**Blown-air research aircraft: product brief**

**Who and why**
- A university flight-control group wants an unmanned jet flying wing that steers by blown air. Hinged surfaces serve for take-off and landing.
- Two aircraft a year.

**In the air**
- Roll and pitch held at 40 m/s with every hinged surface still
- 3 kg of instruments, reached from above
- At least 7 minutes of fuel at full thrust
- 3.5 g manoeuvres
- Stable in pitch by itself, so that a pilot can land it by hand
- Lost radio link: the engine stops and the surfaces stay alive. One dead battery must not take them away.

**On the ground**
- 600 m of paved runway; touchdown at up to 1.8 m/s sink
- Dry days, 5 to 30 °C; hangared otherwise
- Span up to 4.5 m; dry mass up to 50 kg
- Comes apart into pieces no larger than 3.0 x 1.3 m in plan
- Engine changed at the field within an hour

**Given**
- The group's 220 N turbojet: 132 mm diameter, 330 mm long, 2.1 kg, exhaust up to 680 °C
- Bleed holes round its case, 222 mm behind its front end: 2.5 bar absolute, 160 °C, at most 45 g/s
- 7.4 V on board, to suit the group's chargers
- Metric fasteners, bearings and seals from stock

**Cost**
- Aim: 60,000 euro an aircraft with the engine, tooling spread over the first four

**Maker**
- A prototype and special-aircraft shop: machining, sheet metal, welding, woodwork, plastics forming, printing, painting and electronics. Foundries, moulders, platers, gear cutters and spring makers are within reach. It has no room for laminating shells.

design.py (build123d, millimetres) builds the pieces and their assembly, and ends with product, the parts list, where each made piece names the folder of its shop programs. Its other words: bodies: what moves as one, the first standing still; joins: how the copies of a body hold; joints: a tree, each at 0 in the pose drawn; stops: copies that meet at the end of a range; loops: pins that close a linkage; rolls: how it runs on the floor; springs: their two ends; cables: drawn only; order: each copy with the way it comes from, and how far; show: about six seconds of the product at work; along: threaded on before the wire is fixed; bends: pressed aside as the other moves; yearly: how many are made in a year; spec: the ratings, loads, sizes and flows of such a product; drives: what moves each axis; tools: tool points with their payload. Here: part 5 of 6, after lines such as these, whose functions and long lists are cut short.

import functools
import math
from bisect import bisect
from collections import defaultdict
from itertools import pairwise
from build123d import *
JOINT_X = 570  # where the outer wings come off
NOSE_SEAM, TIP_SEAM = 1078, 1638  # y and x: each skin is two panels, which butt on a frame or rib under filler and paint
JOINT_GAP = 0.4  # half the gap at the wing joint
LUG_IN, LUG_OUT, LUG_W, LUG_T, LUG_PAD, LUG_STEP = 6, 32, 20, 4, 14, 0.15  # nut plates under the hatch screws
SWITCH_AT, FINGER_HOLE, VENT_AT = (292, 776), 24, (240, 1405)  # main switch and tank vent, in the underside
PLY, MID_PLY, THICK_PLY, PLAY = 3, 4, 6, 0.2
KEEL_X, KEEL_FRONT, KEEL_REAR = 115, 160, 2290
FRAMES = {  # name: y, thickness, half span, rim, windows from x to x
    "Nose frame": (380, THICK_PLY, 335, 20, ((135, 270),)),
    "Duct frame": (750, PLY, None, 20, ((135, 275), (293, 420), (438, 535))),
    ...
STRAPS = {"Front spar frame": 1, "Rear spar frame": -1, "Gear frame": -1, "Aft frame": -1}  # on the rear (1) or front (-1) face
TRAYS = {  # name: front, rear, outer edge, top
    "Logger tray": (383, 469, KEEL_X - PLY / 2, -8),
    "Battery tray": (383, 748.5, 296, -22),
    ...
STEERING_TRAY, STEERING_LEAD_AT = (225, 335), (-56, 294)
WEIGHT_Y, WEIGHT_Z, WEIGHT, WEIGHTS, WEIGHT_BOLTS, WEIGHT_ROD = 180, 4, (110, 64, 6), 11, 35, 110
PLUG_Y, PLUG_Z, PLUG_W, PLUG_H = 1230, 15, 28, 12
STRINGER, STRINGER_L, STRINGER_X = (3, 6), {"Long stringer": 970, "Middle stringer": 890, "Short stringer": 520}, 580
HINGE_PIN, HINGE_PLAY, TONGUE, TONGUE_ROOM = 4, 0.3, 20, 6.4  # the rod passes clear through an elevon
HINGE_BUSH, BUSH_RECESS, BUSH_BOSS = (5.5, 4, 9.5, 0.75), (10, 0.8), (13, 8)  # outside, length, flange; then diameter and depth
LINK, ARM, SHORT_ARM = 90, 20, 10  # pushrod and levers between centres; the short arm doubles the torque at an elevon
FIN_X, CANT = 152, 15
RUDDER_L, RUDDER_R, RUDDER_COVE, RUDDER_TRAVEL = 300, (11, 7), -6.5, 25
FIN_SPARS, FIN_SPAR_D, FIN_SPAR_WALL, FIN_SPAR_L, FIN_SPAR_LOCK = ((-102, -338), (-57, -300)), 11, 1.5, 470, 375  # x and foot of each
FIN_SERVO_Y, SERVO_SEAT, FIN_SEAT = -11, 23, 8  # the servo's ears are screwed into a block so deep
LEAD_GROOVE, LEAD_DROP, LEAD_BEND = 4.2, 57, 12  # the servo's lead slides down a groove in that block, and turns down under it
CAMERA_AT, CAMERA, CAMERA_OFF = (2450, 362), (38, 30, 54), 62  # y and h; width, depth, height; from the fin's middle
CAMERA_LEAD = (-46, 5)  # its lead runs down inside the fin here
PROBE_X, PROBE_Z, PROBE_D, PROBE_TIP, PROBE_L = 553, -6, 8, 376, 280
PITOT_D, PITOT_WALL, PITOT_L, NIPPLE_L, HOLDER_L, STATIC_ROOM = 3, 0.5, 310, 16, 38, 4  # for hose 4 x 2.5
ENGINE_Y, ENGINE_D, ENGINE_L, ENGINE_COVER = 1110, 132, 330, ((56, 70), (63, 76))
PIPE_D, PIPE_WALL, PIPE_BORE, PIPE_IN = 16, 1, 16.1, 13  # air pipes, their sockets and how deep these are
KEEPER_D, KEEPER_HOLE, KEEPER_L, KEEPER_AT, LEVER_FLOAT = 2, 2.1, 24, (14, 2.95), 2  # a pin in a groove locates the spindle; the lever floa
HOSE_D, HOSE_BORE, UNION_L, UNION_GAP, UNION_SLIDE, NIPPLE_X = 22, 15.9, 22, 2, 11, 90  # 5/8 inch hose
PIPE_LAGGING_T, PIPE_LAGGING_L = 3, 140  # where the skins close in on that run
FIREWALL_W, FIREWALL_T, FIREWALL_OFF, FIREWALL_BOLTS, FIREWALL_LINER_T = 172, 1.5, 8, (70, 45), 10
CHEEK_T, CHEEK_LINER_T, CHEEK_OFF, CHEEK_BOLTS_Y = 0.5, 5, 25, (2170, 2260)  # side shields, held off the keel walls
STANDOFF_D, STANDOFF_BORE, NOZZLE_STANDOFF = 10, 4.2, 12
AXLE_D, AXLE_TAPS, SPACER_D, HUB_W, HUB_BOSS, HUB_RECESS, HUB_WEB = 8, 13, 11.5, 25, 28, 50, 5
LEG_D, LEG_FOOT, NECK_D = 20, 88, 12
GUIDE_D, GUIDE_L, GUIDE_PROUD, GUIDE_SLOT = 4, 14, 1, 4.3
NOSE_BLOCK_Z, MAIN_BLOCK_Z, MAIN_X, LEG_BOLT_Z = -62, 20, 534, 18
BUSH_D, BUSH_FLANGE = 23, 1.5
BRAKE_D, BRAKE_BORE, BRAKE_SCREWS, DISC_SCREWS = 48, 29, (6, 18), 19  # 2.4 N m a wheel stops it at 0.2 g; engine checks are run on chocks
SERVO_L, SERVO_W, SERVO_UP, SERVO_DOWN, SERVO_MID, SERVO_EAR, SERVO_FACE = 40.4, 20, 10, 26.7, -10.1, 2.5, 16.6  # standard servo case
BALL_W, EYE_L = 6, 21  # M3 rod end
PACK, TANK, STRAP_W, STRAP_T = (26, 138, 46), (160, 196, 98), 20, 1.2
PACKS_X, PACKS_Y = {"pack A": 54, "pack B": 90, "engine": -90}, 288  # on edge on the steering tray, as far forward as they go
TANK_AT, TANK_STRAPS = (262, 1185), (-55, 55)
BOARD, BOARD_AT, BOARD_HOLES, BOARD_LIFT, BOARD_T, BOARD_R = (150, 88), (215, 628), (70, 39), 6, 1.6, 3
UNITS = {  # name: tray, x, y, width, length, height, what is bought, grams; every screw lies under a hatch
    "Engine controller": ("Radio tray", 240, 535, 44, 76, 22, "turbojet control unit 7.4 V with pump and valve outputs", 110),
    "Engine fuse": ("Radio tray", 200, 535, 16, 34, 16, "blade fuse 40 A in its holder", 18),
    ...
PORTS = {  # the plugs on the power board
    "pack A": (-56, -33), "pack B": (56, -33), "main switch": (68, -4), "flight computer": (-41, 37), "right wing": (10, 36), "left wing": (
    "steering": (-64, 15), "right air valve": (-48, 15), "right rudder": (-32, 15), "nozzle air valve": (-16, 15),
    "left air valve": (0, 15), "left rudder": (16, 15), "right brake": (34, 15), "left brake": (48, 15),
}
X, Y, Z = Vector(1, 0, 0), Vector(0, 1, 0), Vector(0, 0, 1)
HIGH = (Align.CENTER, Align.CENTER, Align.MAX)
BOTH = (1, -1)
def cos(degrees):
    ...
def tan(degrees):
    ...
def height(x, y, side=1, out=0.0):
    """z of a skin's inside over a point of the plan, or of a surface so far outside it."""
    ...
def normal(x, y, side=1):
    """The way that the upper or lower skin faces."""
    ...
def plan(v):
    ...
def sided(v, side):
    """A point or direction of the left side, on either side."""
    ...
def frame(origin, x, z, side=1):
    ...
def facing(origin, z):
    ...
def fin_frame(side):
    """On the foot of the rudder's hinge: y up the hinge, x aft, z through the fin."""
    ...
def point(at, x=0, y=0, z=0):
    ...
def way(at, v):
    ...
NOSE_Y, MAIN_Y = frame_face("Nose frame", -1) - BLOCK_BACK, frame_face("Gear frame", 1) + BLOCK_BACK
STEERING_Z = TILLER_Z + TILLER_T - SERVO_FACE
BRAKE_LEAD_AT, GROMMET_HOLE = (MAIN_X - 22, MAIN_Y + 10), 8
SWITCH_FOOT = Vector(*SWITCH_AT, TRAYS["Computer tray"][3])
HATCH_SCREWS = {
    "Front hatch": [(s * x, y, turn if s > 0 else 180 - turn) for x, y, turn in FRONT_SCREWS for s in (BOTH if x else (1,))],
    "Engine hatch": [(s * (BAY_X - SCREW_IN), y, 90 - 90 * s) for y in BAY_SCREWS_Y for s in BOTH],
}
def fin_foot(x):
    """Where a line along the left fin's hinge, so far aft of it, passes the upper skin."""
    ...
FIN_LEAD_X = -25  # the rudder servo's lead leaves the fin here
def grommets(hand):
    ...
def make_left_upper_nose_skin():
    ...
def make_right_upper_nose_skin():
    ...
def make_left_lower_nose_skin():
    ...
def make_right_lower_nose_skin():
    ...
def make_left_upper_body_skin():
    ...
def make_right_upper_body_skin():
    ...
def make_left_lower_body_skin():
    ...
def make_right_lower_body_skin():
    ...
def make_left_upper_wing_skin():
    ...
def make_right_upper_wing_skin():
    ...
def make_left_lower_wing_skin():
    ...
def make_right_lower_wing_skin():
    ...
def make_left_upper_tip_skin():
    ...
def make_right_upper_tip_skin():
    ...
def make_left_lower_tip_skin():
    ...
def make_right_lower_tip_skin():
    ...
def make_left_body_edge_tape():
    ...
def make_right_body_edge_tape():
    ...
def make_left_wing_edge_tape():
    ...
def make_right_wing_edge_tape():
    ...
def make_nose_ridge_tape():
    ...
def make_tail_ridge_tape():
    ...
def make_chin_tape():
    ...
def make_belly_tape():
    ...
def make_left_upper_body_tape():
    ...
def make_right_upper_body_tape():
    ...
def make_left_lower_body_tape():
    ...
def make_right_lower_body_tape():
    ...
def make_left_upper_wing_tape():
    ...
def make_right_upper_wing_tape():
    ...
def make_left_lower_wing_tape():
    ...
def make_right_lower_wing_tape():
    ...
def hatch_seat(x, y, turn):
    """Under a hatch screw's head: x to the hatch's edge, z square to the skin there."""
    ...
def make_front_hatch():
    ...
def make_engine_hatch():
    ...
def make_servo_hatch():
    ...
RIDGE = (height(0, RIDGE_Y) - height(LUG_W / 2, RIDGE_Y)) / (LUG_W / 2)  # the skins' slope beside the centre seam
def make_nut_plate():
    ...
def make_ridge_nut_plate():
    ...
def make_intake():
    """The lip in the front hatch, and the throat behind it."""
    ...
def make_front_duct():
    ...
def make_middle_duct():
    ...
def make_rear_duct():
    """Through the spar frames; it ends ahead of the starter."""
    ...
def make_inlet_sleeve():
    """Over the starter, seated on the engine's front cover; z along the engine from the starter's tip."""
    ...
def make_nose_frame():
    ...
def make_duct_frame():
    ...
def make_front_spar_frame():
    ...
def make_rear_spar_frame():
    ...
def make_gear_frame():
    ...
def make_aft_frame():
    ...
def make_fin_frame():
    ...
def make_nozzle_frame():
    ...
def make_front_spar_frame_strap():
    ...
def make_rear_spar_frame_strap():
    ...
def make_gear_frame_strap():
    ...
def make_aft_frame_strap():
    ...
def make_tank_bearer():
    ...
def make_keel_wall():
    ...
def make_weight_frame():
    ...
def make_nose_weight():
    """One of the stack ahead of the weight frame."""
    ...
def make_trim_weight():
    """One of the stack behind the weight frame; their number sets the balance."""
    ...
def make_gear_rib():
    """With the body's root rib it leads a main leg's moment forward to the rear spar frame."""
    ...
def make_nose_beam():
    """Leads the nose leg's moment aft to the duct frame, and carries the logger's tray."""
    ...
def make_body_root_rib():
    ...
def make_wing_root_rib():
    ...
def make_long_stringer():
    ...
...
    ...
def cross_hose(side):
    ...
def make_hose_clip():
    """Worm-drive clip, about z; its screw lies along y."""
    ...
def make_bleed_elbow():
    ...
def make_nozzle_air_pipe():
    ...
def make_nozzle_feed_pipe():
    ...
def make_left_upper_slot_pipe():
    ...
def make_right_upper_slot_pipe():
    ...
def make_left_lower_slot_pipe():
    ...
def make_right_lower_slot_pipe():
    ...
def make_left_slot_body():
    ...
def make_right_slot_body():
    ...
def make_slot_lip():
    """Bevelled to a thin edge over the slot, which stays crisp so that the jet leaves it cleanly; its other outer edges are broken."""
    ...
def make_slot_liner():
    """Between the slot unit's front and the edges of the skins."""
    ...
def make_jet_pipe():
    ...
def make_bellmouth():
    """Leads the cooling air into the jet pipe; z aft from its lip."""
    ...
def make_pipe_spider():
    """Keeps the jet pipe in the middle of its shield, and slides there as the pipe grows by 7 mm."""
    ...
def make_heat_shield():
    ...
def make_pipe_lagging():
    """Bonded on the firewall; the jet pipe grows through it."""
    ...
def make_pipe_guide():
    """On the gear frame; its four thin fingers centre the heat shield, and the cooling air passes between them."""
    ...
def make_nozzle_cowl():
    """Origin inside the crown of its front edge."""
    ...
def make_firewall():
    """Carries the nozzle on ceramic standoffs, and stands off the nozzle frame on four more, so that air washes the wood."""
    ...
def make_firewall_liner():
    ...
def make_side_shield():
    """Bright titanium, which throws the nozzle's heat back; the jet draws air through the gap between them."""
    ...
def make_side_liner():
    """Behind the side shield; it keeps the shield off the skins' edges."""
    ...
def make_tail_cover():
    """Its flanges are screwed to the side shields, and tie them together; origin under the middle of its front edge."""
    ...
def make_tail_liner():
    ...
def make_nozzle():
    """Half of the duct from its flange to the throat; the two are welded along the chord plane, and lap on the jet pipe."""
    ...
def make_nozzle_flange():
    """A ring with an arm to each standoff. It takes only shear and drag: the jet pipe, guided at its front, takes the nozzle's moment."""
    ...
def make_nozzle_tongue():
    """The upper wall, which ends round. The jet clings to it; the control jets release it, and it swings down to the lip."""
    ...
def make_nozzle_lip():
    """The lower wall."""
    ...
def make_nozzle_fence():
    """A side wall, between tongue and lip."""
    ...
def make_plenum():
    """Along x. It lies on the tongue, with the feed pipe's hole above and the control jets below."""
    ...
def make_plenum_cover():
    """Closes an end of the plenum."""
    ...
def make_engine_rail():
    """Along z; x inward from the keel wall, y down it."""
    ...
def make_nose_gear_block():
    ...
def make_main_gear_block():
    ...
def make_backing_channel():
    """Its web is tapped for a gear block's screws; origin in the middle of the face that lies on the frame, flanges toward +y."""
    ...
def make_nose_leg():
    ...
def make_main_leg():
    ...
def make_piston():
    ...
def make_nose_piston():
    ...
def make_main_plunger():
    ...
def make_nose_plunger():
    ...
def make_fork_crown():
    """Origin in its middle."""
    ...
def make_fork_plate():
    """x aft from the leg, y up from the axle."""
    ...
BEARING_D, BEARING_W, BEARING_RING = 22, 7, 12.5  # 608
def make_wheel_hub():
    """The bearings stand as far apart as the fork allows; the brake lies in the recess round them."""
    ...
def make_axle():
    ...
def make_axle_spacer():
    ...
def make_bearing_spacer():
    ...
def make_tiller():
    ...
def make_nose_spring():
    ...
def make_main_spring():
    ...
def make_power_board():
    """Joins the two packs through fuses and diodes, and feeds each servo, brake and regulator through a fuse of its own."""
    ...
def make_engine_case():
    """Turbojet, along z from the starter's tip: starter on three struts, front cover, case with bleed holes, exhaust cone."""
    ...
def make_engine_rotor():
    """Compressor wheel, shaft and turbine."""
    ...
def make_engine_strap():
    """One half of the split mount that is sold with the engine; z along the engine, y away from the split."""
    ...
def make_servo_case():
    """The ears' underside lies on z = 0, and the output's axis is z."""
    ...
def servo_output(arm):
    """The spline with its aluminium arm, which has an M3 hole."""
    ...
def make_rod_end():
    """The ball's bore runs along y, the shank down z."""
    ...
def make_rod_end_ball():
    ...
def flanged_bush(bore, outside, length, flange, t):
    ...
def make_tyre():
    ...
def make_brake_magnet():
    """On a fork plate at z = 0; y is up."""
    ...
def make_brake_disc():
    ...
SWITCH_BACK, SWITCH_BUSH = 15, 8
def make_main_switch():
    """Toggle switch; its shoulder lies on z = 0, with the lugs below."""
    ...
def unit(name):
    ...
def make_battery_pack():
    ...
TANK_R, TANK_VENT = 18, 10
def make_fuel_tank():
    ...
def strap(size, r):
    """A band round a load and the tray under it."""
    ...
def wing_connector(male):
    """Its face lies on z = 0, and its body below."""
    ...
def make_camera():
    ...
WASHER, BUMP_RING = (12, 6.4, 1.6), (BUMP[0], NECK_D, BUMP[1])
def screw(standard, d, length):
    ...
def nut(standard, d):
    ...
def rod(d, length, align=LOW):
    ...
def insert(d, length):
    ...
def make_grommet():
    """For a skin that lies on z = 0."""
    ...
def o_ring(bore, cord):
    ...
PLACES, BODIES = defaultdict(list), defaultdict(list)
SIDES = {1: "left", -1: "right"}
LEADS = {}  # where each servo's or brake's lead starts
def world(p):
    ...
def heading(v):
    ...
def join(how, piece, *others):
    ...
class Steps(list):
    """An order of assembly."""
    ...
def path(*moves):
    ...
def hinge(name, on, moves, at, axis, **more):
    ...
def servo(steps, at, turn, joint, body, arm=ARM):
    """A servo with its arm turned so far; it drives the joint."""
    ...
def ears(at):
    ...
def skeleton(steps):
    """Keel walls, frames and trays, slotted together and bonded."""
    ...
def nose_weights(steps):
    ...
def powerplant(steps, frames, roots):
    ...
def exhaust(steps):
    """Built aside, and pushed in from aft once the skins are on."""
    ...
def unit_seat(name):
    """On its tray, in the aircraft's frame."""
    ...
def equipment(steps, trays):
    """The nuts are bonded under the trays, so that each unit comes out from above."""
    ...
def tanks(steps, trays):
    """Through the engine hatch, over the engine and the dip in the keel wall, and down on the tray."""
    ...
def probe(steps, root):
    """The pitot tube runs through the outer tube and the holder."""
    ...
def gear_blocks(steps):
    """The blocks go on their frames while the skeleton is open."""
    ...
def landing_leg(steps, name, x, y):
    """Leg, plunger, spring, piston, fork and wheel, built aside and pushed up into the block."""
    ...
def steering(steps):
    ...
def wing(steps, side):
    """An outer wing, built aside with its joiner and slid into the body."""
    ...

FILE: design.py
def fin(steps, side):
    at, hand, joint = fin_frame(side), SIDES[side].title(), f"{SIDES[side]} rudder"
    up, aside = way(at, Y), Steps()
    spars = [steps.fit("Fin spar", at * frame((x, foot, 0), Z, Y), up, 150) for x, foot in FIN_SPARS]
    for holder in (f"{hand} fin socket-1", aside.fit(f"{hand} fin base", at)):
        join("glue", holder, *spars)
    mount = at * frame((0, FIN_SERVO_Y, 0), X, Y)
    servo(aside, mount, 0, joint, joint)
    aside.drive("Tapping screw 2.9x9.5", ears(mount), travel=22)
    rudder = aside.fit("Rudder", at, up, 10, joint)
    aside.drive("Screw M3x8", [at * up_hinge(ARM, RUDDER_SEAT)], joint, RUDDER_L)
    join("glue", aside.drive("Pin 3x20", [at * up_hinge(0, RUDDER_L - 12)], joint), rudder)
    steps.group(f"{SIDES[side]} fin", aside, up, FIN_SPAR_L)
    top = steps.fit("Fin top", at, up, 380)
    steps.drive("Button screw M3x14", [at * Pos(x, foot + FIN_SPAR_LOCK, FIN_SEAT) for x, foot in FIN_SPARS], travel=25)
    hinge(joint, "airframe", joint, at.position, up, range=[-RUDDER_TRAVEL, RUDDER_TRAVEL])
    if side > 0:
        join("glue", steps.fit("Camera mount", CAMERA_PLACE, -way(at, Z), 20), top)
        steps.fit("Camera", CAMERA_PLACE, -Y, 40)
        steps.drive("Button screw M4x8", [CAMERA_PLACE * facing((0, 0, -CAMERA[2] / 2 - 3.2), -Z)])


def nut_plate_place(at, level=1, ridge=0):
    """Flat against the curved upper or lower skin, as close to it as it will go, with its thread on the screw's axis."""
    tops = ((-LUG_IN, -LUG_STEP), (LUG_PAD, 0), (LUG_OUT, 0))
    corners = [point(at, u, v, min(z, -ridge * abs(v))) for u, z in tops for v in (-LUG_W / 2, 0, LUG_W / 2)]
    return at * Pos(0, 0, -max((p.Z - height(p.X, p.Y, level)) * way(at, Z).Z for p in corners) - 0.03)


def grommet_place(x, y):
    return facing((x, y, height(x, y, -1)), normal(x, y, -1))


def body_skins(steps, level, members):
    """The two panels of each are taped together, and get their nut plates and grommets first."""
    k, skins, ridges = 1 if level == "upper" else -1, {}, []
    for side in BOTH:
        hand, aside = SIDES[side].title(), Steps()
        body, nose = aside.fit(f"{hand} {level} body skin", Location()), aside.fit(f"{hand} {level} nose skin", Location(), -Y, 10)
        join("glue", aside.fit(f"{hand} {level} body tape", Location(), Z * -k, 30), body, nose)
        for x, y, turn in [s for screws in HATCH_SCREWS.values() for s in screws if k > 0 and (s[0] >= 0) == (side > 0)]:
            at = nut_plate_place(hatch_seat(x, y, turn), ridge=0 if x else RIDGE)
            join("glue", aside.fit("Nut plate" if x else "Ridge nut plate", at, -way(at, Z), 15), nose if y < NOSE_SEAM else body)
        if k < 0:
            for x, y in grommets(side):
                aside.drive("Grommet", [grommet_place(side * x, y)])
            aside.fit(f"{hand} body edge tape", Location(), Z, 30)
        if side > 0:
            ridges = [aside.fit(name, Location(), Z * -k, 30) for name in (("Nose ridge tape", "Tail ridge tape") if k > 0 else ("Chin tape", "Belly tape"))]
        steps.group(body.lower(), aside, Z * k, 260)
        join("glue", nose, f"{hand} body edge tape-1", *(ridges[:1] if k > 0 else ridges), *members[side][0])
        join("glue", body, ridges[1], *members[side][1])
        skins[side] = nose, body
    for left, right in zip(skins[1], skins[-1]):
        join("glue", left, right)
    return skins


def hatches(steps):
    for name, screws in HATCH_SCREWS.items():
        if name == "Front hatch":
            aside = Steps()
            join("glue", aside.fit(name, Location()), aside.fit("Intake", Location(), **path(Z * -12, Y * -20, Z * -100)))
            steps.group("front hatch", aside, Z, 200)
        else:
            steps.fit(name, Location(), Z, 60)
        for spot in screws:
            steps.drive("Button screw M3x6", [hatch_seat(*spot)])


def assemble():
    """Screws that have no locking nut get medium threadlocker, and those of valves, slot units and firewall the grade for 230 deg C."""
    steps = Steps()
    keels, frames, trays, roots, stiffeners = skeleton(steps)
    nose_weights(steps)
    gear_blocks(steps)
    mount = Pos(0, NOSE_Y - LINK, STEERING_Z)
    servo(steps, mount, 0, "steering", "steering servo arm")
    steps.bolt("M3x12", ears(mount), SERVO_EAR + PLY)
    powerplant(steps, frames, roots)
    equipment(steps, trays)
    probe(steps, roots[1])
    fore, aft = [frames[name] for name in FRAMES if FRAMES[name][0] <= NOSE_SEAM], [frames[name] for name in FRAMES if FRAMES[name][0] >= NOSE_SEAM]
    members = {side: ([keels[side], roots[side], *fore], [keels[side], roots[side], stiffeners[side][0], *aft]) for side in BOTH}
    lower = body_skins(steps, "lower", {side: ([*members[side][0], stiffeners[side][1]], members[side][1]) for side in BOTH})
    landing_leg(steps, "nose", 0, NOSE_Y)
    steering(steps)
    for side in BOTH:
        landing_leg(steps, SIDES[side], side * MAIN_X, MAIN_Y)
    upper = body_skins(steps, "upper", members)
    exhaust(steps)
    tanks(steps, trays)
    for side in BOTH:
        for above, below in zip(upper[side], lower[side]):
            join("glue", above, below)
        fin(steps, side)
        wing(steps, side)
    hatches(steps)
    return steps


ORDER = assemble()

# ================================================================ cables and hoses
def cable(d, finish, *corners, end="airframe"):
    """Straight from corner to corner, with round bends; its last point is on the body named."""
    corners = [Vector(c) for c in corners]
    runs = [b - a for a, b in zip(corners, corners[1:])]
    stops = [(corners[0], runs[0])]
    for corner, before, after in zip(corners[1:], runs, runs[1:]):
        back = min(max(5 * d * tan(before.get_angle(after) / 2), 3 * d), *[run.length * (0.9 if run in (runs[0], runs[-1]) else 0.47) for run in (before, after)])
        stops += [(corner - before.normalized() * back, before), (corner + after.normalized() * back, after)]
    through = [["airframe", world(p), heading(v)] for p, v in [*stops, (corners[-1], runs[-1])]]
    if end != "airframe":
        for row in through[-3:]:
            row[0] = end
    return {"d": d, "finish": finish, "through": through}


def rising(foot, z):
    return [Vector(foot), Vector(*plan(Vector(foot)), z)]


def port(name, z):
    """From a plug on the power board up to a height."""
    return rising((BOARD_AT[0] + PORTS[name][0], BOARD_AT[1] + PORTS[name][1], TRAYS["Battery tray"][3] + BOARD_LIFT + BOARD_T), z)


def socket(name, along, z):
    """From a unit's socket strip up to a height."""
    return rising(point(unit_seat(name), y=along, z=UNITS[name][5] + 4), z)


def pack_lead(name, x, z):
    """Up from a pack's rear end, out through the keel wall's window, and aft through the nose frame's at x and z."""
    foot = Vector(PACKS_X[name], PACKS_Y + PACK[1] / 2 - 12, STEERING_Z + PACK[2])
    return [*rising(foot, z), (x, foot.Y, z), (x, 440, z)]


def servo_lead(joint, reach=28):
    """Toward the end of a servo's case."""
    return [point(LEADS[joint], SERVO_MID - SERVO_L / 2 - k, 0, 6 - SERVO_DOWN) for k in (reach, 0)]


def rudder_lead(side):
    """Up inside the fin base, and round to the servo's end face."""
    at, turn = fin_frame(side), SERVO_MID - SERVO_L / 2 - LEAD_BEND
    return [point(at, FIN_LEAD_X, -100), point(at, turn, -LEAD_DROP), *servo_lead(f"{SIDES[side]} rudder", LEAD_BEND)]


def crossing(name, y, x, z):
    """From the power board under the intake duct to the right side, and up to x and z ahead of the duct frame."""
    return [*port(name, 40), (KEEL_X + 5, y, 40), (60, y, 18), (-60, y, 18), (-KEEL_X - 25, y, 50), (x, 715, z)]


def to_computer(name, along, y, z, plug):
    """From a unit on the radio tray under the intake duct to the flight computer."""
    return [*socket(name, along, 24), (-KEEL_X - 15, y, z), (126, y, z), (126, 705, z), (143, 735, z), (141, 798, z), *socket("Flight computer", plug, z)[::-1]]


LANES = {"air valve": (150, 28), "far valve": (166, 32), "camera": (166, 24), "rudder": (173, 32), "brake": (173, 24)}  # x and z
LANE_RISE = 45
TANK_TOP = TRAYS["Tank tray"][3] + TANK[2] + 8.5
SIGNAL, POWER, FUEL = "black rubber", "red rubber", "#e2c23a plastic"


def lane(name):
    """Aft over the trays, low between keel wall and tank so that the tank lifts out, and round the air valve."""
    x, z = LANES[name]
    return [(x, 735, z + LANE_RISE), (x, 1005, z + LANE_RISE), (x, 1085, z), *([(x, 1245, z)] if name == "air valve" else [(x, 1280, z), (x + 14, 1325, z + 12)])]


def looms(side):
    hand = SIDES[side]

    def mirrored(*corners):
        return [sided(Vector(c), side) for c in corners]

    def aft(name, y, route):
        x, _, z = route[0]
        return [*(port(f"{hand} {name}", z - 20) if side > 0 else crossing(f"{hand} {name}", y, -x, z)), *mirrored(*route)]

    foot, magnet, leg = fin_foot(FIN_LEAD_X), LEADS[f"{hand} brake"].position + Y * DISC_SCREWS, Vector(BRAKE_LEAD_AT)
    down = (foot - point(fin_frame(1), FIN_LEAD_X)).normalized()
    plug = [(JOINT_X + JOINT_GAP + k, PLUG_Y) for k in (20, 50)]
    to_valve = lane("air valve") if side > 0 else [*lane("far valve"), (178, 1405, 69)]
    to_wing = [(320, 740, 50), (340, 790, 50), (470, 985, 50), (470, 1100, 50), (480, PLUG_Y, PLUG_Z), (JOINT_X - JOINT_GAP - 20, PLUG_Y, PLUG_Z)]
    return [
        cable(3.5, SIGNAL, *aft("air valve", 628, to_valve), *servo_lead(f"{hand} air valve")),
        cable(3.5, SIGNAL, *aft("rudder", 620, lane("rudder")), *mirrored((205, 1480, 60), (205, 1800, 30), (205, 2000, 4), (205, foot.Y - 75, 4), foot + down * 32), *rudder_lead(side)),
        cable(2.5, SIGNAL, *aft("brake", 636, lane("brake")), *mirrored((410, 1420, 48), (420, 1520, 48), leg + Y * 25 + X * -40 + Z * 15, leg + Z * 10, leg - Z * 120, leg + Vector(-18, 52, -170)), magnet + sided(Vector(-24, 6, 30), side), magnet - X * side * 24, magnet, end=f"{hand} fork"),
        cable(6, POWER, *aft("wing", 654, to_wing)),
        cable(3.5, SIGNAL, *mirrored(*[(x, y + 6, PLUG_Z) for x, y in plug], (640, 1330, 45), (720, 1520, 15), (800, 1560, 10), (975, 1680, 10)), *servo_lead(f"{hand} inner elevon")),
        cable(3.5, SIGNAL, *mirrored(*[(x, y - 6, PLUG_Z) for x, y in plug], (778, 1345, 10), (950, 1475, 10), (1122, 1605, 10), (1325, 1790, 8)), *servo_lead(f"{hand} outer elevon")),
    ]


def camera_lead():
    """Through the mount's stem, down inside the left fin, and forward over the rudder's lead."""
    at, (x, z), foot = fin_frame(1), CAMERA_LEAD, fin_foot(FIN_LEAD_X)
    down = -way(at, Y)
    inside = [point(CAMERA_FOOT, z=CAMERA[0] / 2 / cos(CANT) - CAMERA_OFF), point(CAMERA_FOOT, z=z), point(at, x + 6, 150, z), point(at, x, 100, z), point(at, x, -60, z)]
    beside = foot + X * 3.2
    return [*inside, beside - down * 40, beside + down * 26, (212, foot.Y - 75, 10), (212, 2000, 10), (212, 1800, 36), (198, 1480, 52), *lane("camera")[:0:-1], *socket("Flight computer", 9, 50)[::-1]]


def stopper(side, y, z):
    """From a tank's feed or vent up to a height."""
    return rising((side * TANK_AT[0], TANK_AT[1] + y, TANK_TOP), z)


ENGINE_PLUG = Vector(0, ENGINE_Y + 105, ENGINE_D / 2 + 8)
PITOT_END, STATIC_END = Vector(PROBE_X, PROBE_TIP + PITOT_L, PROBE_Z), STATIC_FOOT - X * NIPPLE_L

# Rails:
# - 7.4 V, 19.4 A with every drive at its rating, 52.4 A with all servos stalled: packs A and B, each through a 40 A fuse and an ideal diode, then two
#   transistors side by side. These conduct unless the main switch is closed, so a broken lead leaves the power on. From the board's
#   plugs, each behind its own fuse: steering servo, three air valve servos and two rudder servos (a lead each, 1.7 A rated, 5 A at
#   stall); four elevon servos (a loom to each wing's blind-mate plug, then a lead each); two wheel brakes (1.2 A each, switched by a
#   transistor). Each servo has its own driver and position sensor; the pulses come from the flight computer through the board.
# - 5 V, 1.2 A, twice: both packs feed, through a diode each and ahead of their main fuses, two regulators that work from 5.3 V, each
#   with its own fuse and reservoir. These feed the two inputs of the flight computer, and through it receiver, telemetry radio,
#   satellite receiver, air data unit, data logger and the camera on the fin.
# - 7.4 V, 30 A while starting: the engine's own pack feeds its controller through a 40 A fuse. That drives starter, igniter, pump
#   and fuel valve, and reads speed and exhaust temperature.
# Stop: the pilot's stop switch, or a lost link, stops the pump and shuts the fuel valve; the servos stay alive to glide home.
# Fuel, all in series: the vent in the underside, left tank, right tank, hopper with its filler, pump, filter, valve and engine.
CABLES = [
    cable(2.5, SIGNAL, *port("main switch", 12), (302, 660, 12), (312, 720, 5), (312, 776, -5), *rising(SWITCH_FOOT + Z * SWITCH_BACK, -15)[::-1]),
    *[cable(5, POWER, *pack_lead(name, x, z), *port(name, z)[::-1]) for name, x, z in (("pack A", 165, 40), ("pack B", 185, 28))],
    cable(5, POWER, *pack_lead("engine", -175, 36), *socket("Engine fuse", 7, 36)[::-1]),
    cable(5, POWER, *socket("Engine fuse", -7, 48), *socket("Engine controller", -8, 48)[::-1]),
    cable(6, SIGNAL, *port("flight computer", 30), *socket("Flight computer", -30, 30)[::-1]),
    cable(3.5, SIGNAL, *port("steering", 72), (146, 560, 72), (148, 400, 30), (148, 315, 20), (75, 300, 20), *rising((*STEERING_LEAD_AT, 20), -62), *servo_lead("steering")),
    cable(3.5, SIGNAL, *port("nozzle air valve", 60), *lane("far valve"), (170, 1400, 80), (150, 1490, 90), (135, 1540, 90), (70, 1540, 70), *servo_lead("nozzle air valve")),
    *looms(1),
    *looms(-1),
    *[cable(3, SIGNAL, *to_computer(name, along, 611 - 5 * k, 3 + 5 * k, 6 * k - 18)) for k, (name, along) in enumerate((("Receiver", 4), ("Telemetry radio", -18), ("Satellite receiver", -12), ("Engine controller", 26)))],
    cable(3, SIGNAL, *socket("Air data unit", -14, 0), *socket("Flight computer", 30, 0)[::-1]),
    cable(4, SIGNAL, *socket("Data logger", -52, 62), (90, 450, 60), (98, 515, 45), (130, 545, 45), (126, 705, 28), (143, 735, 28), *socket("Flight computer", 18, 28)[::-1]),
    cable(2, SIGNAL, *camera_lead()),
    cable(4, "clear", PITOT_END, PITOT_END + Y * 22, (490, 730, 5), (480, 800, 10), (300, 975, 20), *socket("Air data unit", 12, 15)[::-1]),
    cable(4, "clear", STATIC_END, STATIC_END - X * 30, (478, 725, 5), (470, 795, 10), (295, 965, 20), *socket("Air data unit", 2, 15)[::-1]),
    cable(6, POWER, *socket("Engine controller", -24, 70), (-252, 560, 70), (-240, 740, 95), (-190, 815, 110), (-60, 850, 125), (7, 1000, 125), *rising(ENGINE_PLUG + X * 7, 125)[::-1]),
    *[cable(3, SIGNAL, *socket("Engine controller", along, z), (-280, 570, z), (-262, 700, z - 14), (-245, 770, z - 20), *socket(name, 0, z - 20)[::-1]) for name, along, z in (("Fuel pump", 4, 44), ("Fuel valve", 14, 54))],
    cable(5, "clear", *stopper(1, TANK_VENT, 72), (*VENT_AT, 56), *[point(grommet_place(*VENT_AT), z=z) for z in (-25, 5)]),
    cable(6, FUEL, *stopper(1, 0, 80), (200, 1088, 100), (-200, 1088, 100), *stopper(-1, TANK_VENT, 95)[::-1]),
    cable(6, FUEL, *stopper(-1, 0, 70), (-305, 1110, 70), (-305, 1000, 55), *socket("Hopper", 10, 48)[::-1]),
    cable(6, FUEL, *socket("Filler valve", 0, 40), *socket("Hopper", 36, 40)[::-1]),
    cable(6, FUEL, *socket("Hopper", -36, 40), *socket("Fuel pump", 22, 40)[::-1]),
    cable(4, FUEL, *socket("Fuel pump", -24, 4), *socket("Fuel filter", -12, 4)[::-1]),
    cable(4, FUEL, *socket("Fuel filter", 12, 0), *socket("Fuel valve", -10, 0)[::-1]),
    cable(4, FUEL, *socket("Fuel valve", 10, 100), (-60, 960, 108), (-40, 1100, 108), *rising(ENGINE_PLUG - X * 7, 104)[::-1]),
]


def copies(name, piece):
    return [piece.moved(at) for at in PLACES[name]]


if __name__ == "__main__":
    assembly = Compound(children=[
        *copies("Left upper nose skin", make_left_upper_nose_skin()),  # Left upper nose skin
        *copies("Right upper nose skin", make_right_upper_nose_skin()),  # Right upper nose skin
        *copies("Left lower nose skin", make_left_lower_nose_skin()),  # Left lower nose skin
        *copies("Right lower nose skin", make_right_lower_nose_skin()),  # Right lower nose skin
        *copies("Left upper body skin", make_left_upper_body_skin()),  # Left upper body skin
        *copies("Right upper body skin", make_right_upper_body_skin()),  # Right upper body skin
        *copies("Left lower body skin", make_left_lower_body_skin()),  # Left lower body skin
        *copies("Right lower body skin", make_right_lower_body_skin()),  # Right lower body skin
        *copies("Left upper wing skin", make_left_upper_wing_skin()),  # Left upper wing skin
        *copies("Right upper wing skin", make_right_upper_wing_skin()),  # Right upper wing skin
        *copies("Left lower wing skin", make_left_lower_wing_skin()),  # Left lower wing skin
        *copies("Right lower wing skin", make_right_lower_wing_skin()),  # Right lower wing skin
        *copies("Left upper tip skin", make_left_upper_tip_skin()),  # Left upper tip skin
        *copies("Right upper tip skin", make_right_upper_tip_skin()),  # Right upper tip skin
        *copies("Left lower tip skin", make_left_lower_tip_skin()),  # Left lower tip skin
        *copies("Right lower tip skin", make_right_lower_tip_skin()),  # Right lower tip skin
        *copies("Front hatch", make_front_hatch()),  # Front hatch
        *copies("Engine hatch", make_engine_hatch()),  # Engine hatch
        *copies("Servo hatch", make_servo_hatch()),  # Servo hatch
        *copies("Intake", make_intake()),  # Intake
        *copies("Front duct", make_front_duct()),  # Front duct
        *copies("Middle duct", make_middle_duct()),  # Middle duct
        *copies("Rear duct", make_rear_duct()),  # Rear duct
        *copies("Inlet sleeve", make_inlet_sleeve()),  # Inlet sleeve
        *copies("Left inner elevon", make_left_inner_elevon()),  # Left inner elevon
        *copies("Right inner elevon", make_right_inner_elevon()),  # Right inner elevon
        *copies("Left outer elevon", make_left_outer_elevon()),  # Left outer elevon
        *copies("Right outer elevon", make_right_outer_elevon()),  # Right outer elevon
        *copies("Left fin base", make_left_fin_base()),  # Left fin base
        *copies("Right fin base", make_right_fin_base()),  # Right fin base
        *copies("Fin top", make_fin_top()),  # Fin top
        *copies("Rudder", make_rudder()),  # Rudder
        *copies("Lock block", make_lock_block()),  # Lock block
        *copies("Spar block", make_spar_block()),  # Spar block
        *copies("Pin boss", make_pin_boss()),  # Pin boss
        *copies("Left fin socket", make_left_fin_socket()),  # Left fin socket
        *copies("Right fin socket", make_right_fin_socket()),  # Right fin socket
        *copies("Probe holder", make_probe_holder()),  # Probe holder
        *copies("Camera mount", make_camera_mount()),  # Camera mount
        *copies("Keel wall", make_keel_wall()),  # Keel wall
        *copies("Nose frame", make_nose_frame()),  # Nose frame
        *copies("Duct frame", make_duct_frame()),  # Duct frame
        *copies("Front spar frame", make_front_spar_frame()),  # Front spar frame
        *copies("Rear spar frame", make_rear_spar_frame()),  # Rear spar frame
        *copies("Gear frame", make_gear_frame()),  # Gear frame
        *copies("Aft frame", make_aft_frame()),  # Aft frame
        *copies("Fin frame", make_fin_frame()),  # Fin frame
        *copies("Nozzle frame", make_nozzle_frame()),  # Nozzle frame
        *copies("Weight frame", make_weight_frame()),  # Weight frame
        *copies("Gear rib", make_gear_rib()),  # Gear rib
        *copies("Nose beam", make_nose_beam()),  # Nose beam
        *copies("Front spar frame strap", make_front_spar_frame_strap()),  # Front spar frame strap
        *copies("Rear spar frame strap", make_rear_spar_frame_strap()),  # Rear spar frame strap
        *copies("Gear frame strap", make_gear_frame_strap()),  # Gear frame strap
        *copies("Aft frame strap", make_aft_frame_strap()),  # Aft frame strap
        *copies("Tank bearer", make_tank_bearer()),  # Tank bearer
        *copies("Body root rib", make_body_root_rib()),  # Body root rib
        *copies("Steering tray", make_steering_tray()),  # Steering tray
        *copies("Logger tray", make_logger_tray()),  # Logger tray
        *copies("Battery tray", make_battery_tray()),  # Battery tray
        *copies("Radio tray", make_radio_tray()),  # Radio tray
        *copies("Computer tray", make_computer_tray()),  # Computer tray
        *copies("Fuel tray", make_fuel_tray()),  # Fuel tray
        *copies("Tank tray", make_tank_tray()),  # Tank tray
        *copies("Wing root rib", make_wing_root_rib()),  # Wing root rib
        *copies("Wing rib 1", make_wing_rib_1()),  # Wing rib 1
        *copies("Wing rib 2", make_wing_rib_2()),  # Wing rib 2
        *copies("Wing rib 3", make_wing_rib_3()),  # Wing rib 3
        *copies("Wing rib 4", make_wing_rib_4()),  # Wing rib 4
        *copies("Wing rib 5", make_wing_rib_5()),  # Wing rib 5
        *copies("Wing rib 6", make_wing_rib_6()),  # Wing rib 6
        *copies("Main spar", make_main_spar()),  # Main spar
        *copies("Upper spar cap", make_upper_spar_cap()),  # Upper spar cap
        *copies("Lower spar cap", make_lower_spar_cap()),  # Lower spar cap
        *copies("Long stringer", make_long_stringer()),  # Long stringer
        *copies("Middle stringer", make_middle_stringer()),  # Middle stringer
        *copies("Short stringer", make_short_stringer()),  # Short stringer
        *copies("Rear spar", make_rear_spar()),  # Rear spar
        *copies("Hinge tongue", make_hinge_tongue()),  # Hinge tongue
        *copies("Rod stop", make_rod_stop()),  # Rod stop
        *copies("Root bay rib", make_root_bay_rib()),  # Root bay rib
        *copies("Inner servo rib", make_inner_servo_rib()),  # Inner servo rib
        *copies("Outer servo rib", make_outer_servo_rib()),  # Outer servo rib
        *copies("Tip bay rib", make_tip_bay_rib()),  # Tip bay rib
        *copies("Slot rib", make_slot_rib()),  # Slot rib
        *copies("Nut plate", make_nut_plate()),  # Nut plate
        *copies("Ridge nut plate", make_ridge_nut_plate()),  # Ridge nut plate
        *copies("Joiner socket", make_joiner_socket()),  # Joiner socket
        *copies("Screw guide", make_screw_guide()),  # Screw guide
        *copies("Engine rail", make_engine_rail()),  # Engine rail
        *copies("Bleed collar", make_bleed_collar()),  # Bleed collar
        *copies("Valve body", make_valve_body()),  # Valve body
        *copies("Bleed nipple", make_bleed_nipple()),  # Bleed nipple
        *copies("Bleed stub", make_bleed_stub()),  # Bleed stub
        *copies("Body air pipe", make_body_air_pipe()),  # Body air pipe
        *copies("Short air pipe", make_short_air_pipe()),  # Short air pipe
        *copies("Air banjo", make_air_banjo()),  # Air banjo
        *copies("Nose gear block", make_nose_gear_block()),  # Nose gear block
        *copies("Main gear block", make_main_gear_block()),  # Main gear block
        *copies("Backing channel", make_backing_channel()),  # Backing channel
        *copies("Fork crown", make_fork_crown()),  # Fork crown
        *copies("Wheel hub", make_wheel_hub()),  # Wheel hub
        *copies("Axle spacer", make_axle_spacer()),  # Axle spacer
        *copies("Bearing spacer", make_bearing_spacer()),  # Bearing spacer
        *copies("Left slot body", make_left_slot_body()),  # Left slot body
        *copies("Right slot body", make_right_slot_body()),  # Right slot body
        *copies("Slot lip", make_slot_lip()),  # Slot lip
        *copies("Slot cheek", make_slot_cheek()),  # Slot cheek
        *copies("Slot liner", make_slot_liner()),  # Slot liner
        *copies("Wing joiner", make_wing_joiner()),  # Wing joiner
        *copies("Probe", make_probe()),  # Probe
        *copies("Probe nose", make_probe_nose()),  # Probe nose
        *copies("Pitot tube", make_pitot_tube()),  # Pitot tube
        *copies("Static nipple", make_static_nipple()),  # Static nipple
        *copies("Fin spar", make_fin_spar()),  # Fin spar
        *copies("Nose leg", make_nose_leg()),  # Nose leg
        *copies("Main leg", make_main_leg()),  # Main leg
        *copies("Fork plate", make_fork_plate()),  # Fork plate
        *copies("Heat shield", make_heat_shield()),  # Heat shield
        *copies("Side shield", make_side_shield()),  # Side shield
        *copies("Side liner", make_side_liner()),  # Side liner
        *copies("Firewall", make_firewall()),  # Firewall
        *copies("Firewall liner", make_firewall_liner()),  # Firewall liner
        *copies("Nozzle cowl", make_nozzle_cowl()),  # Nozzle cowl
        *copies("Tail cover", make_tail_cover()),  # Tail cover
        *copies("Tail liner", make_tail_liner()),  # Tail liner
        *copies("Pipe lagging", make_pipe_lagging()),  # Pipe lagging
        *copies("Pipe guide", make_pipe_guide()),  # Pipe guide
        *copies("Left upper slot pipe", make_left_upper_slot_pipe()),  # Left upper slot pipe
        *copies("Right upper slot pipe", make_right_upper_slot_pipe()),  # Right upper slot pipe
        *copies("Left lower slot pipe", make_left_lower_slot_pipe()),  # Left lower slot pipe
        *copies("Right lower slot pipe", make_right_lower_slot_pipe()),  # Right lower slot pipe
        *copies("Nozzle air pipe", make_nozzle_air_pipe()),  # Nozzle air pipe
        *copies("Air socket", make_air_socket()),  # Air socket
        *copies("Pipe bush", make_pipe_bush()),  # Pipe bush
        *copies("Hinge rod", make_hinge_rod()),  # Hinge rod
        *copies("Valve bracket", make_valve_bracket()),  # Valve bracket
        *copies("Valve spindle", make_valve_spindle()),  # Valve spindle
        *copies("Valve disc", make_valve_disc()),  # Valve disc
        *copies("Valve lever", make_valve_lever()),  # Valve lever
        *copies("Bleed elbow", make_bleed_elbow()),  # Bleed elbow
        *copies("Nozzle feed pipe", make_nozzle_feed_pipe()),  # Nozzle feed pipe
        *copies("Jet pipe", make_jet_pipe()),  # Jet pipe
        *copies("Bellmouth", make_bellmouth()),  # Bellmouth
        *copies("Pipe spider", make_pipe_spider()),  # Pipe spider
        *copies("Plenum", make_plenum()),  # Plenum
        *copies("Plenum cover", make_plenum_cover()),  # Plenum cover
        *copies("Tiller", make_tiller()),  # Tiller
        *copies("Nozzle", make_nozzle()),  # Nozzle
        *copies("Nozzle flange", make_nozzle_flange()),  # Nozzle flange
        *copies("Nozzle tongue", make_nozzle_tongue()),  # Nozzle tongue
        *copies("Nozzle lip", make_nozzle_lip()),  # Nozzle lip
        *copies("Nozzle fence", make_nozzle_fence()),  # Nozzle fence
        *copies("Nose spring", make_nose_spring()),  # Nose spring
        *copies("Main spring", make_main_spring()),  # Main spring
        *copies("Piston", make_piston()),  # Piston
        *copies("Nose piston", make_nose_piston()),  # Nose piston
        *copies("Main plunger", make_main_plunger()),  # Main plunger
        *copies("Nose plunger", make_nose_plunger()),  # Nose plunger
        *copies("Axle", make_axle()),  # Axle
        *copies("Nose weight", make_nose_weight()),  # Nose weight
        *copies("Trim weight", make_trim_weight()),  # Trim weight
        *copies("Power board", make_power_board()),  # Power board
        *copies("Left body edge tape", make_left_body_edge_tape()),  # Left body edge tape
        *copies("Right body edge tape", make_right_body_edge_tape()),  # Right body edge tape
        *copies("Left wing edge tape", make_left_wing_edge_tape()),  # Left wing edge tape
        *copies("Right wing edge tape", make_right_wing_edge_tape()),  # Right wing edge tape
        *copies("Left upper body tape", make_left_upper_body_tape()),  # Left upper body tape
        *copies("Right upper body tape", make_right_upper_body_tape()),  # Right upper body tape
        *copies("Left lower body tape", make_left_lower_body_tape()),  # Left lower body tape
        *copies("Right lower body tape", make_right_lower_body_tape()),  # Right lower body tape
        *copies("Left upper wing tape", make_left_upper_wing_tape()),  # Left upper wing tape
        *copies("Right upper wing tape", make_right_upper_wing_tape()),  # Right upper wing tape
        *copies("Left lower wing tape", make_left_lower_wing_tape()),  # Left lower wing tape
        *copies("Right lower wing tape", make_right_lower_wing_tape()),  # Right lower wing tape
        *copies("Nose ridge tape", make_nose_ridge_tape()),  # Nose ridge tape
        *copies("Tail ridge tape", make_tail_ridge_tape()),  # Tail ridge tape
        *copies("Chin tape", make_chin_tape()),  # Chin tape
        *copies("Belly tape", make_belly_tape()),  # Belly tape
        *copies("Engine case", make_engine_case()),  # Engine case
        *copies("Engine rotor", make_engine_rotor()),  # Engine rotor
        *copies("Engine strap", make_engine_strap()),  # Engine strap
        *copies("Servo case", make_servo_case()),  # Servo case
        *copies("Servo output", servo_output(ARM)),  # Servo output
        *copies("Short servo output", servo_output(SHORT_ARM)),  # Short servo output
        *copies("Rod end", make_rod_end()),  # Rod end
        *copies("Rod end ball", make_rod_end_ball()),  # Rod end ball
        *copies("Hinge bush", flanged_bush(HINGE_PIN, *HINGE_BUSH)),  # Hinge bush
        *copies("Steering bush", flanged_bush(LEG_D, BUSH_D, 16.5, 30, BUSH_FLANGE)),  # Steering bush
        *copies("Tyre", make_tyre()),  # Tyre
        *copies("Bearing outer ring", sleeve(BEARING_D, BEARING_RING + 0.1, BEARING_W)),  # Bearing outer ring
        *copies("Bearing inner ring", sleeve(BEARING_RING, AXLE_D, BEARING_W)),  # Bearing inner ring
        *copies("Brake magnet", make_brake_magnet()),  # Brake magnet
        *copies("Brake disc", make_brake_disc()),  # Brake disc
        *copies("Main switch", make_main_switch()),  # Main switch
        *copies("Panel nut M6", nut("PANEL", 6)),  # Panel nut M6
        *copies("Engine controller", unit("Engine controller")),  # Engine controller
        *copies("Engine fuse", unit("Engine fuse")),  # Engine fuse
        *copies("Receiver", unit("Receiver")),  # Receiver
        *copies("Telemetry radio", unit("Telemetry radio")),  # Telemetry radio
        *copies("Satellite receiver", unit("Satellite receiver")),  # Satellite receiver
        *copies("Flight computer", unit("Flight computer")),  # Flight computer
        *copies("Air data unit", unit("Air data unit")),  # Air data unit
        *copies("Data logger", unit("Data logger")),  # Data logger
        *copies("Fuel pump", unit("Fuel pump")),  # Fuel pump
        *copies("Fuel filter", unit("Fuel filter")),  # Fuel filter
        *copies("Fuel valve", unit("Fuel valve")),  # Fuel valve
        *copies("Filler valve", unit("Filler valve")),  # Filler valve
        *copies("Hopper", unit("Hopper")),  # Hopper
        *copies("Battery pack", make_battery_pack()),  # Battery pack
        *copies("Pack strap", strap(PACK, 3)),  # Pack strap
        *copies("Fuel tank", make_fuel_tank()),  # Fuel tank
        *copies("Tank strap", strap(TANK, TANK_R)),  # Tank strap
        *copies("Wing plug", wing_connector(male=True)),  # Wing plug
        *copies("Wing socket", wing_connector(male=False)),  # Wing socket
        *copies("Camera", make_camera()),  # Camera
        *copies("Guide pin", sleeve(GUIDE_D, 2, GUIDE_L)),  # Guide pin
        *copies("Grommet", make_grommet()),  # Grommet
        *copies("Bump ring", sleeve(*BUMP_RING)),  # Bump ring
        *copies("Wing pipe lagging", sleeve(PIPE_D + 2 * PIPE_LAGGING_T, PIPE_D + 0.1, PIPE_LAGGING_L)),  # Wing pipe lagging
        *copies("Union hose", sleeve(HOSE_D, HOSE_BORE, UNION_L)),  # Union hose
        *copies("Left cross hose", cross_hose(1)),  # Left cross hose
        *copies("Right cross hose", cross_hose(-1)),  # Right cross hose
        *copies("Hose clip", make_hose_clip()),  # Hose clip
        *copies("Nozzle standoff", sleeve(STANDOFF_D, STANDOFF_BORE, NOZZLE_STANDOFF)),  # Nozzle standoff
        *copies("Firewall spacer", sleeve(STANDOFF_D, STANDOFF_BORE, FIREWALL_OFF)),  # Firewall spacer
        *copies("Shield spacer", sleeve(6, 3.2, CHEEK_OFF)),  # Shield spacer
        *copies("Spacer M3x6", sleeve(6, 3.2, BOARD_LIFT)),  # Spacer M3x6
        *copies("Large washer M5", sleeve(15, 5.3, 1)),  # Large washer M5
        *copies("Washer M6", sleeve(*WASHER)),  # Washer M6
        *copies("Rod M6x110", rod(6, WEIGHT_ROD, HIGH)),  # Rod M6x110
        *copies("Pushrod M3x65", rod(3, 65, HIGH)),  # Pushrod M3x65
        *copies("Jam nut M3", nut("ISO4032", 3)),  # Jam nut M3
        *copies("Plain nut M3", nut("ISO4032", 3)),  # Plain nut M3
        *copies("Plain nut M4", nut("ISO4032", 4)),  # Plain nut M4
        *copies("Metal lock nut M4", nut("DIN980", 4)),  # Metal lock nut M4
        *copies("Nut M3", nut("ISO10511", 3)),  # Nut M3
        *copies("Nut M4", nut("ISO10511", 4)),  # Nut M4
        *copies("Nut M5", nut("ISO10511", 5)),  # Nut M5
        *copies("Nut M6", nut("ISO10511", 6)),  # Nut M6
        *copies("Screw M3x5", screw("ISO4762", 3, 5)),  # Screw M3x5
        *copies("Screw M3x8", screw("ISO4762", 3, 8)),  # Screw M3x8
        *copies("Screw M3x10", screw("ISO4762", 3, 10)),  # Screw M3x10
        *copies("Screw M3x12", screw("ISO4762", 3, 12)),  # Screw M3x12
        *copies("Screw M3x16", screw("ISO4762", 3, 16)),  # Screw M3x16
        *copies("Screw M4x14", screw("ISO4762", 4, 14)),  # Screw M4x14
        *copies("Screw M5x12", screw("ISO4762", 5, 12)),  # Screw M5x12
        *copies("Screw M5x16", screw("ISO4762", 5, 16)),  # Screw M5x16
        *copies("Screw M5x20", screw("ISO4762", 5, 20)),  # Screw M5x20
        *copies("Screw M5x30", screw("ISO4762", 5, 30)),  # Screw M5x30
        *copies("Screw M5x55", screw("ISO4762", 5, 55)),  # Screw M5x55
        *copies("Stainless screw M4x25", screw("ISO4762", 4, 25)),  # Stainless screw M4x25
        *copies("Screw M2x3", screw("ISO7045", 2, 3)),  # Screw M2x3
        *copies("Button screw M3x5", screw("ISO7380", 3, 5)),  # Button screw M3x5
        *copies("Button screw M3x6", screw("ISO7380", 3, 6)),  # Button screw M3x6
        *copies("Button screw M3x14", screw("ISO7380", 3, 14)),  # Button screw M3x14
        *copies("Button screw M3x35", screw("ISO7380", 3, 35)),  # Button screw M3x35
        *copies("Button screw M4x8", screw("ISO7380", 4, 8)),  # Button screw M4x8
        *copies("Button screw M4x10", screw("ISO7380", 4, 10)),  # Button screw M4x10
        *copies("Button screw M5x10", screw("ISO7380", 5, 10)),  # Button screw M5x10
        *copies("Countersunk screw M3x8", screw("ISO10642", 3, 8)),  # Countersunk screw M3x8
        *copies("Tapping screw 2.9x9.5", screw("TAPPING", 2.9, 9.5)),  # Tapping screw 2.9x9.5
        *copies("Insert M3x12", insert(3, 12)),  # Insert M3x12
        *copies("Insert M5x8", insert(5, 8)),  # Insert M5x8
        *copies("Pin 2x24", rod(KEEPER_D, KEEPER_L)),  # Pin 2x24
        *copies("Pin 3x20", rod(3, 20)),  # Pin 3x20
        *copies("Pin 3x30", rod(3, 30)),  # Pin 3x30
        *copies("Pin 10x50", rod(10, 50)),  # Pin 10x50
        *copies("O-ring 3.3x1", o_ring(3.3, 1)),  # O-ring 3.3x1
        *copies("O-ring 13.5x1.5", o_ring(13.5, 1.5)),  # O-ring 13.5x1.5
        *copies("O-ring 16x2", o_ring(16, 2)),  # O-ring 16x2
        *copies("O-ring 132x2", o_ring(132, 2)),  # O-ring 132x2
    ])

WHITE, ALU, STAINLESS, TITANIUM = "#e6e9ee paint", "aluminium 6061-T6", "stainless steel 304", "titanium grade 2"


def made(material, finish, *names, **more):
    return {name: {"folder": name.lower().replace(" ", "_"), "material": material, "finish": finish, **more} for name in names}


def skins(name):
    return [f"{hand} {level} {name} skin" for level in ("upper", "lower") for hand in ("Left", "Right")]


def bought(what, material, finish, grams, *threads, **more):
    tapped = [{"male": False, "d": d, "pitch": pitch, "from": start, "to": end} for d, pitch, start, end in threads]
    return {"bought": what, "material": material, "finish": finish, "grams": grams, **({"threads": tapped} if tapped else {}), **more}

def standard(kind, code, *sizes, **more):
    return {f"{kind} {size}": {"bought": f"{code} {size}", **more} for size in sizes}


ENGINE = "turbojet engine 220 N with starter motor 7.4 V, 132 x 330, 120000 rpm, case drilled for bleed"
SERVO = "digital servo 7.4 V, 1.7 A rated, 5 A at stall, steel gears, 3.2 N m, standard case, with aluminium arm"
ROD_END = "female rod end M3, right-hand, bore 3, 2.4 kN"
BRAKE = "electromagnetic wheel brake 7.4 V 9 W, 2.4 N m, 48 mm"
HOSE = "silicone hose, aramid-reinforced, bore 15.9, wall 3, for 6 bar and 220 deg C"
SLOT_PIPES = [f"{hand} {level} slot pipe" for level in ("upper", "lower") for hand in ("Left", "Right")]
TAPE = "woven glass tape 30 wide, laid in resin"
PIECES = {
    **made("ABS", WHITE, *skins("nose"), *skins("body"), *skins("tip"), "Front hatch", "Engine hatch", "Servo hatch"),
    **made("plywood", WHITE, *skins("wing")),
    **made("PA12", WHITE, "Intake", inside="black paint"),
    **made("PA12", "black plastic", "Front duct", "Middle duct", "Rear duct", "Inlet sleeve", "Camera mount"),
    **made("PA12", WHITE, "Left inner elevon", "Right inner elevon", "Left outer elevon", "Right outer elevon", "Left fin base", "Right fin base", "Fin top", "Rudder"),
    **made("PA12", "grey plastic", "Lock block", "Spar block", "Pin boss", "Left fin socket", "Right fin socket", "Probe holder"),
    **made("plywood", "plywood", "Keel wall", "Nose frame", "Duct frame", "Front spar frame", "Rear spar frame", "Gear frame", "Aft frame", "Fin frame", "Nozzle frame", "Weight frame", "Gear rib", "Nose beam", *[f"{name} strap" for name in STRAPS], "Tank bearer", "Body root rib", "Steering tray", "Logger tray", "Battery tray", "Radio tray", "Computer tray", "Fuel tray", "Tank tray", "Wing root rib", "Wing rib 1", "Wing rib 2", "Wing rib 3", "Wing rib 4", "Wing rib 5", "Wing rib 6", "Main spar", "Rear spar", "Hinge tongue", "Rod stop"),
    **made("plywood", WHITE, "Root bay rib", "Inner servo rib", "Outer servo rib", "Tip bay rib"),
    **made("spruce", "spruce", "Upper spar cap", "Lower spar cap", *STRINGER_L),
    **made(ALU, "aluminium", "Nut plate", "Ridge nut plate", "Joiner socket", "Screw guide", "Probe nose", "Engine rail", "Bleed collar", "Valve body", "Bleed nipple", "Bleed stub", "Body air pipe", "Short air pipe", "Air banjo", "Nose gear block", "Main gear block", "Backing channel", "Fork crown", "Wheel hub", "Axle spacer", "Bearing spacer"),
    **made(ALU, WHITE, "Left slot body", "Right slot body", "Slot lip"),
    **made("aluminium 7075-T6", "aluminium", "Wing joiner", "Probe", "Fin spar", "Nose leg", "Main leg", "Fork plate"),
    **made("aluminium 5052-H32", "aluminium", "Heat shield"),
    **made("aluminium 3003-H14", "aluminium", *SLOT_PIPES, "Nozzle air pipe"),
    **made("phenolic laminate", "brown plastic", "Air socket", "Pipe bush", "Slot cheek"),
    **made("felt", "white felt", "Slot liner", "Side liner", "Tail liner", "Firewall liner", "Pipe lagging"),
    **made(STAINLESS, "stainless steel", "Hinge rod", "Valve bracket", "Valve spindle", "Valve disc", "Valve lever", "Bleed elbow", "Nozzle feed pipe", "Jet pipe", "Bellmouth", "Pipe spider", "Plenum cover", "Pipe guide", "Pitot tube", "Static nipple", "Tiller"),
    **made(TITANIUM, "titanium", "Side shield", "Firewall", "Nozzle cowl", "Tail cover"),
    **made("stainless steel 316", "stainless steel", "Nozzle", "Nozzle tongue", "Nozzle fence"),
    **made("spring steel", "blackened steel", "Nose spring", "Main spring"),
    **made("alloy steel 42CrMo4", "nickel", "Piston", "Nose piston", "Axle"),
    **made("alloy steel 42CrMo4", "steel", "Main plunger", "Nose plunger"),
    **made("mild steel S235", "zinc steel", "Nose weight", "Trim weight"),
    **made("FR4", "green plastic", "Power board"),
    **made("stainless steel 316", "stainless steel", "Nozzle flange", "Nozzle lip"),
    **made(STAINLESS, "stainless steel", "Plenum"),
    **made("plywood", "plywood", "Slot rib"),
    **{f"{hand} {part} edge tape": bought(TAPE, "glass fabric", "white fabric", grams, flexible=True) for hand in ("Left", "Right") for part, grams in (("body", 6), ("wing", 11))},
    **{f"{hand} {level} {part} tape": bought(TAPE, "glass fabric", "white fabric", grams, flexible=True) for hand in ("Left", "Right") for level in ("upper", "lower") for part, grams in (("body", 3), ("wing", 3))},
    **{name: bought(TAPE, "glass fabric", "white fabric", grams, flexible=True) for name, grams in (("Nose ridge tape", 1), ("Tail ridge tape", 3), ("Chin tape", 2), ("Belly tape", 13))},
    "Engine case": bought(ENGINE, STAINLESS, "stainless steel", 1750),
    "Engine rotor": bought(ENGINE, STAINLESS, "aluminium", 380),
    "Engine strap": bought("half of the split clamp for a 132 mm turbojet", STAINLESS, "stainless steel", 180),
    "Servo case": bought(SERVO, "pa6, glass-filled", "black plastic", 62),
    **{name: bought(SERVO, ALU, "red aluminium", grams, (3, 0.5, [arm, 0, SERVO_FACE], [arm, 0, SERVO_FACE - 3])) for name, arm, grams in (("Servo output", ARM, 4), ("Short servo output", SHORT_ARM, 3))},
    "Rod end": bought(ROD_END, "zinc steel", "zinc steel", 4.5, (3, 0.5, [0, 0, -EYE_L], [0, 0, 10 - EYE_L])),
    "Rod end ball": bought(ROD_END, "bearing steel", "chrome", 1.5),
    "Hinge bush": bought("flanged plain bush 4 x 5.5 x 4, flange 9.5, plastic", "filled pa6 with solid lubricant", "dark grey plastic", 0.12),
    "Steering bush": bought("flanged plain bush 20 x 23 x 16.5, flange 30, plastic", "filled pa6 with solid lubricant", "dark grey plastic", 3.06),
    "Tyre": bought("solid jet-model tyre 85 x 27 for a 54 mm rim", "rubber", "#3a3d42 rubber", 85),
    "Bearing outer ring": {"bought": "BEARING 608"},
    "Bearing inner ring": {"bought": "BEARING 608"},
    "Brake magnet": bought(BRAKE, "steel", "blackened steel", 80, *[(3, 0.5, [k * BRAKE_SCREWS[0], BRAKE_SCREWS[1], 0], [k * BRAKE_SCREWS[0], BRAKE_SCREWS[1], 4]) for k in BOTH]),
    "Brake disc": bought("armature disc 48 x 2.5 with return spring, for the wheel brake", "steel", "zinc steel", 22),
    "Main switch": bought("miniature toggle switch 28 V 3 A, bush M6 x 0.75", "steel", "chrome", 4) | {"threads": [{"male": True, "d": 6, "pitch": 0.75, "from": [0, 0, 0], "to": [0, 0, SWITCH_BUSH]}]},
    "Panel nut M6": bought("panel nut M6 x 0.75, 8 across flats", "brass", "chrome", 0.4, (6, 0.75, [0, 0, 0], [0, 0, 2])),
    **{name: bought(row[6], "ABS", "white plastic" if name == "Hopper" else "dark grey plastic", row[7]) for name, row in UNITS.items()},
    "Battery pack": bought("lithium polymer pack 2S 7.4 V 5000 mAh with protection and thermistor", "lithium cells in shrink film", "blue plastic", 290),
    "Pack strap": bought("hook-and-loop strap 20 x 200", "fabric", "black fabric", 4, flexible=True),
    "Fuel tank": bought("aramid fuel tank 3 l with stopper and clunk", "aramid laminate", "#d8b84a plastic", 230),
    "Tank strap": bought("hook-and-loop strap 20 x 600", "fabric", "black fabric", 10, flexible=True),
    "Wing plug": bought("blind-mate wing plug, 8 pins, 10 A", "PA6", "green plastic", 6),
    "Wing socket": bought("blind-mate wing socket, 8 pins, 10 A", "PA6", "green plastic", 6),
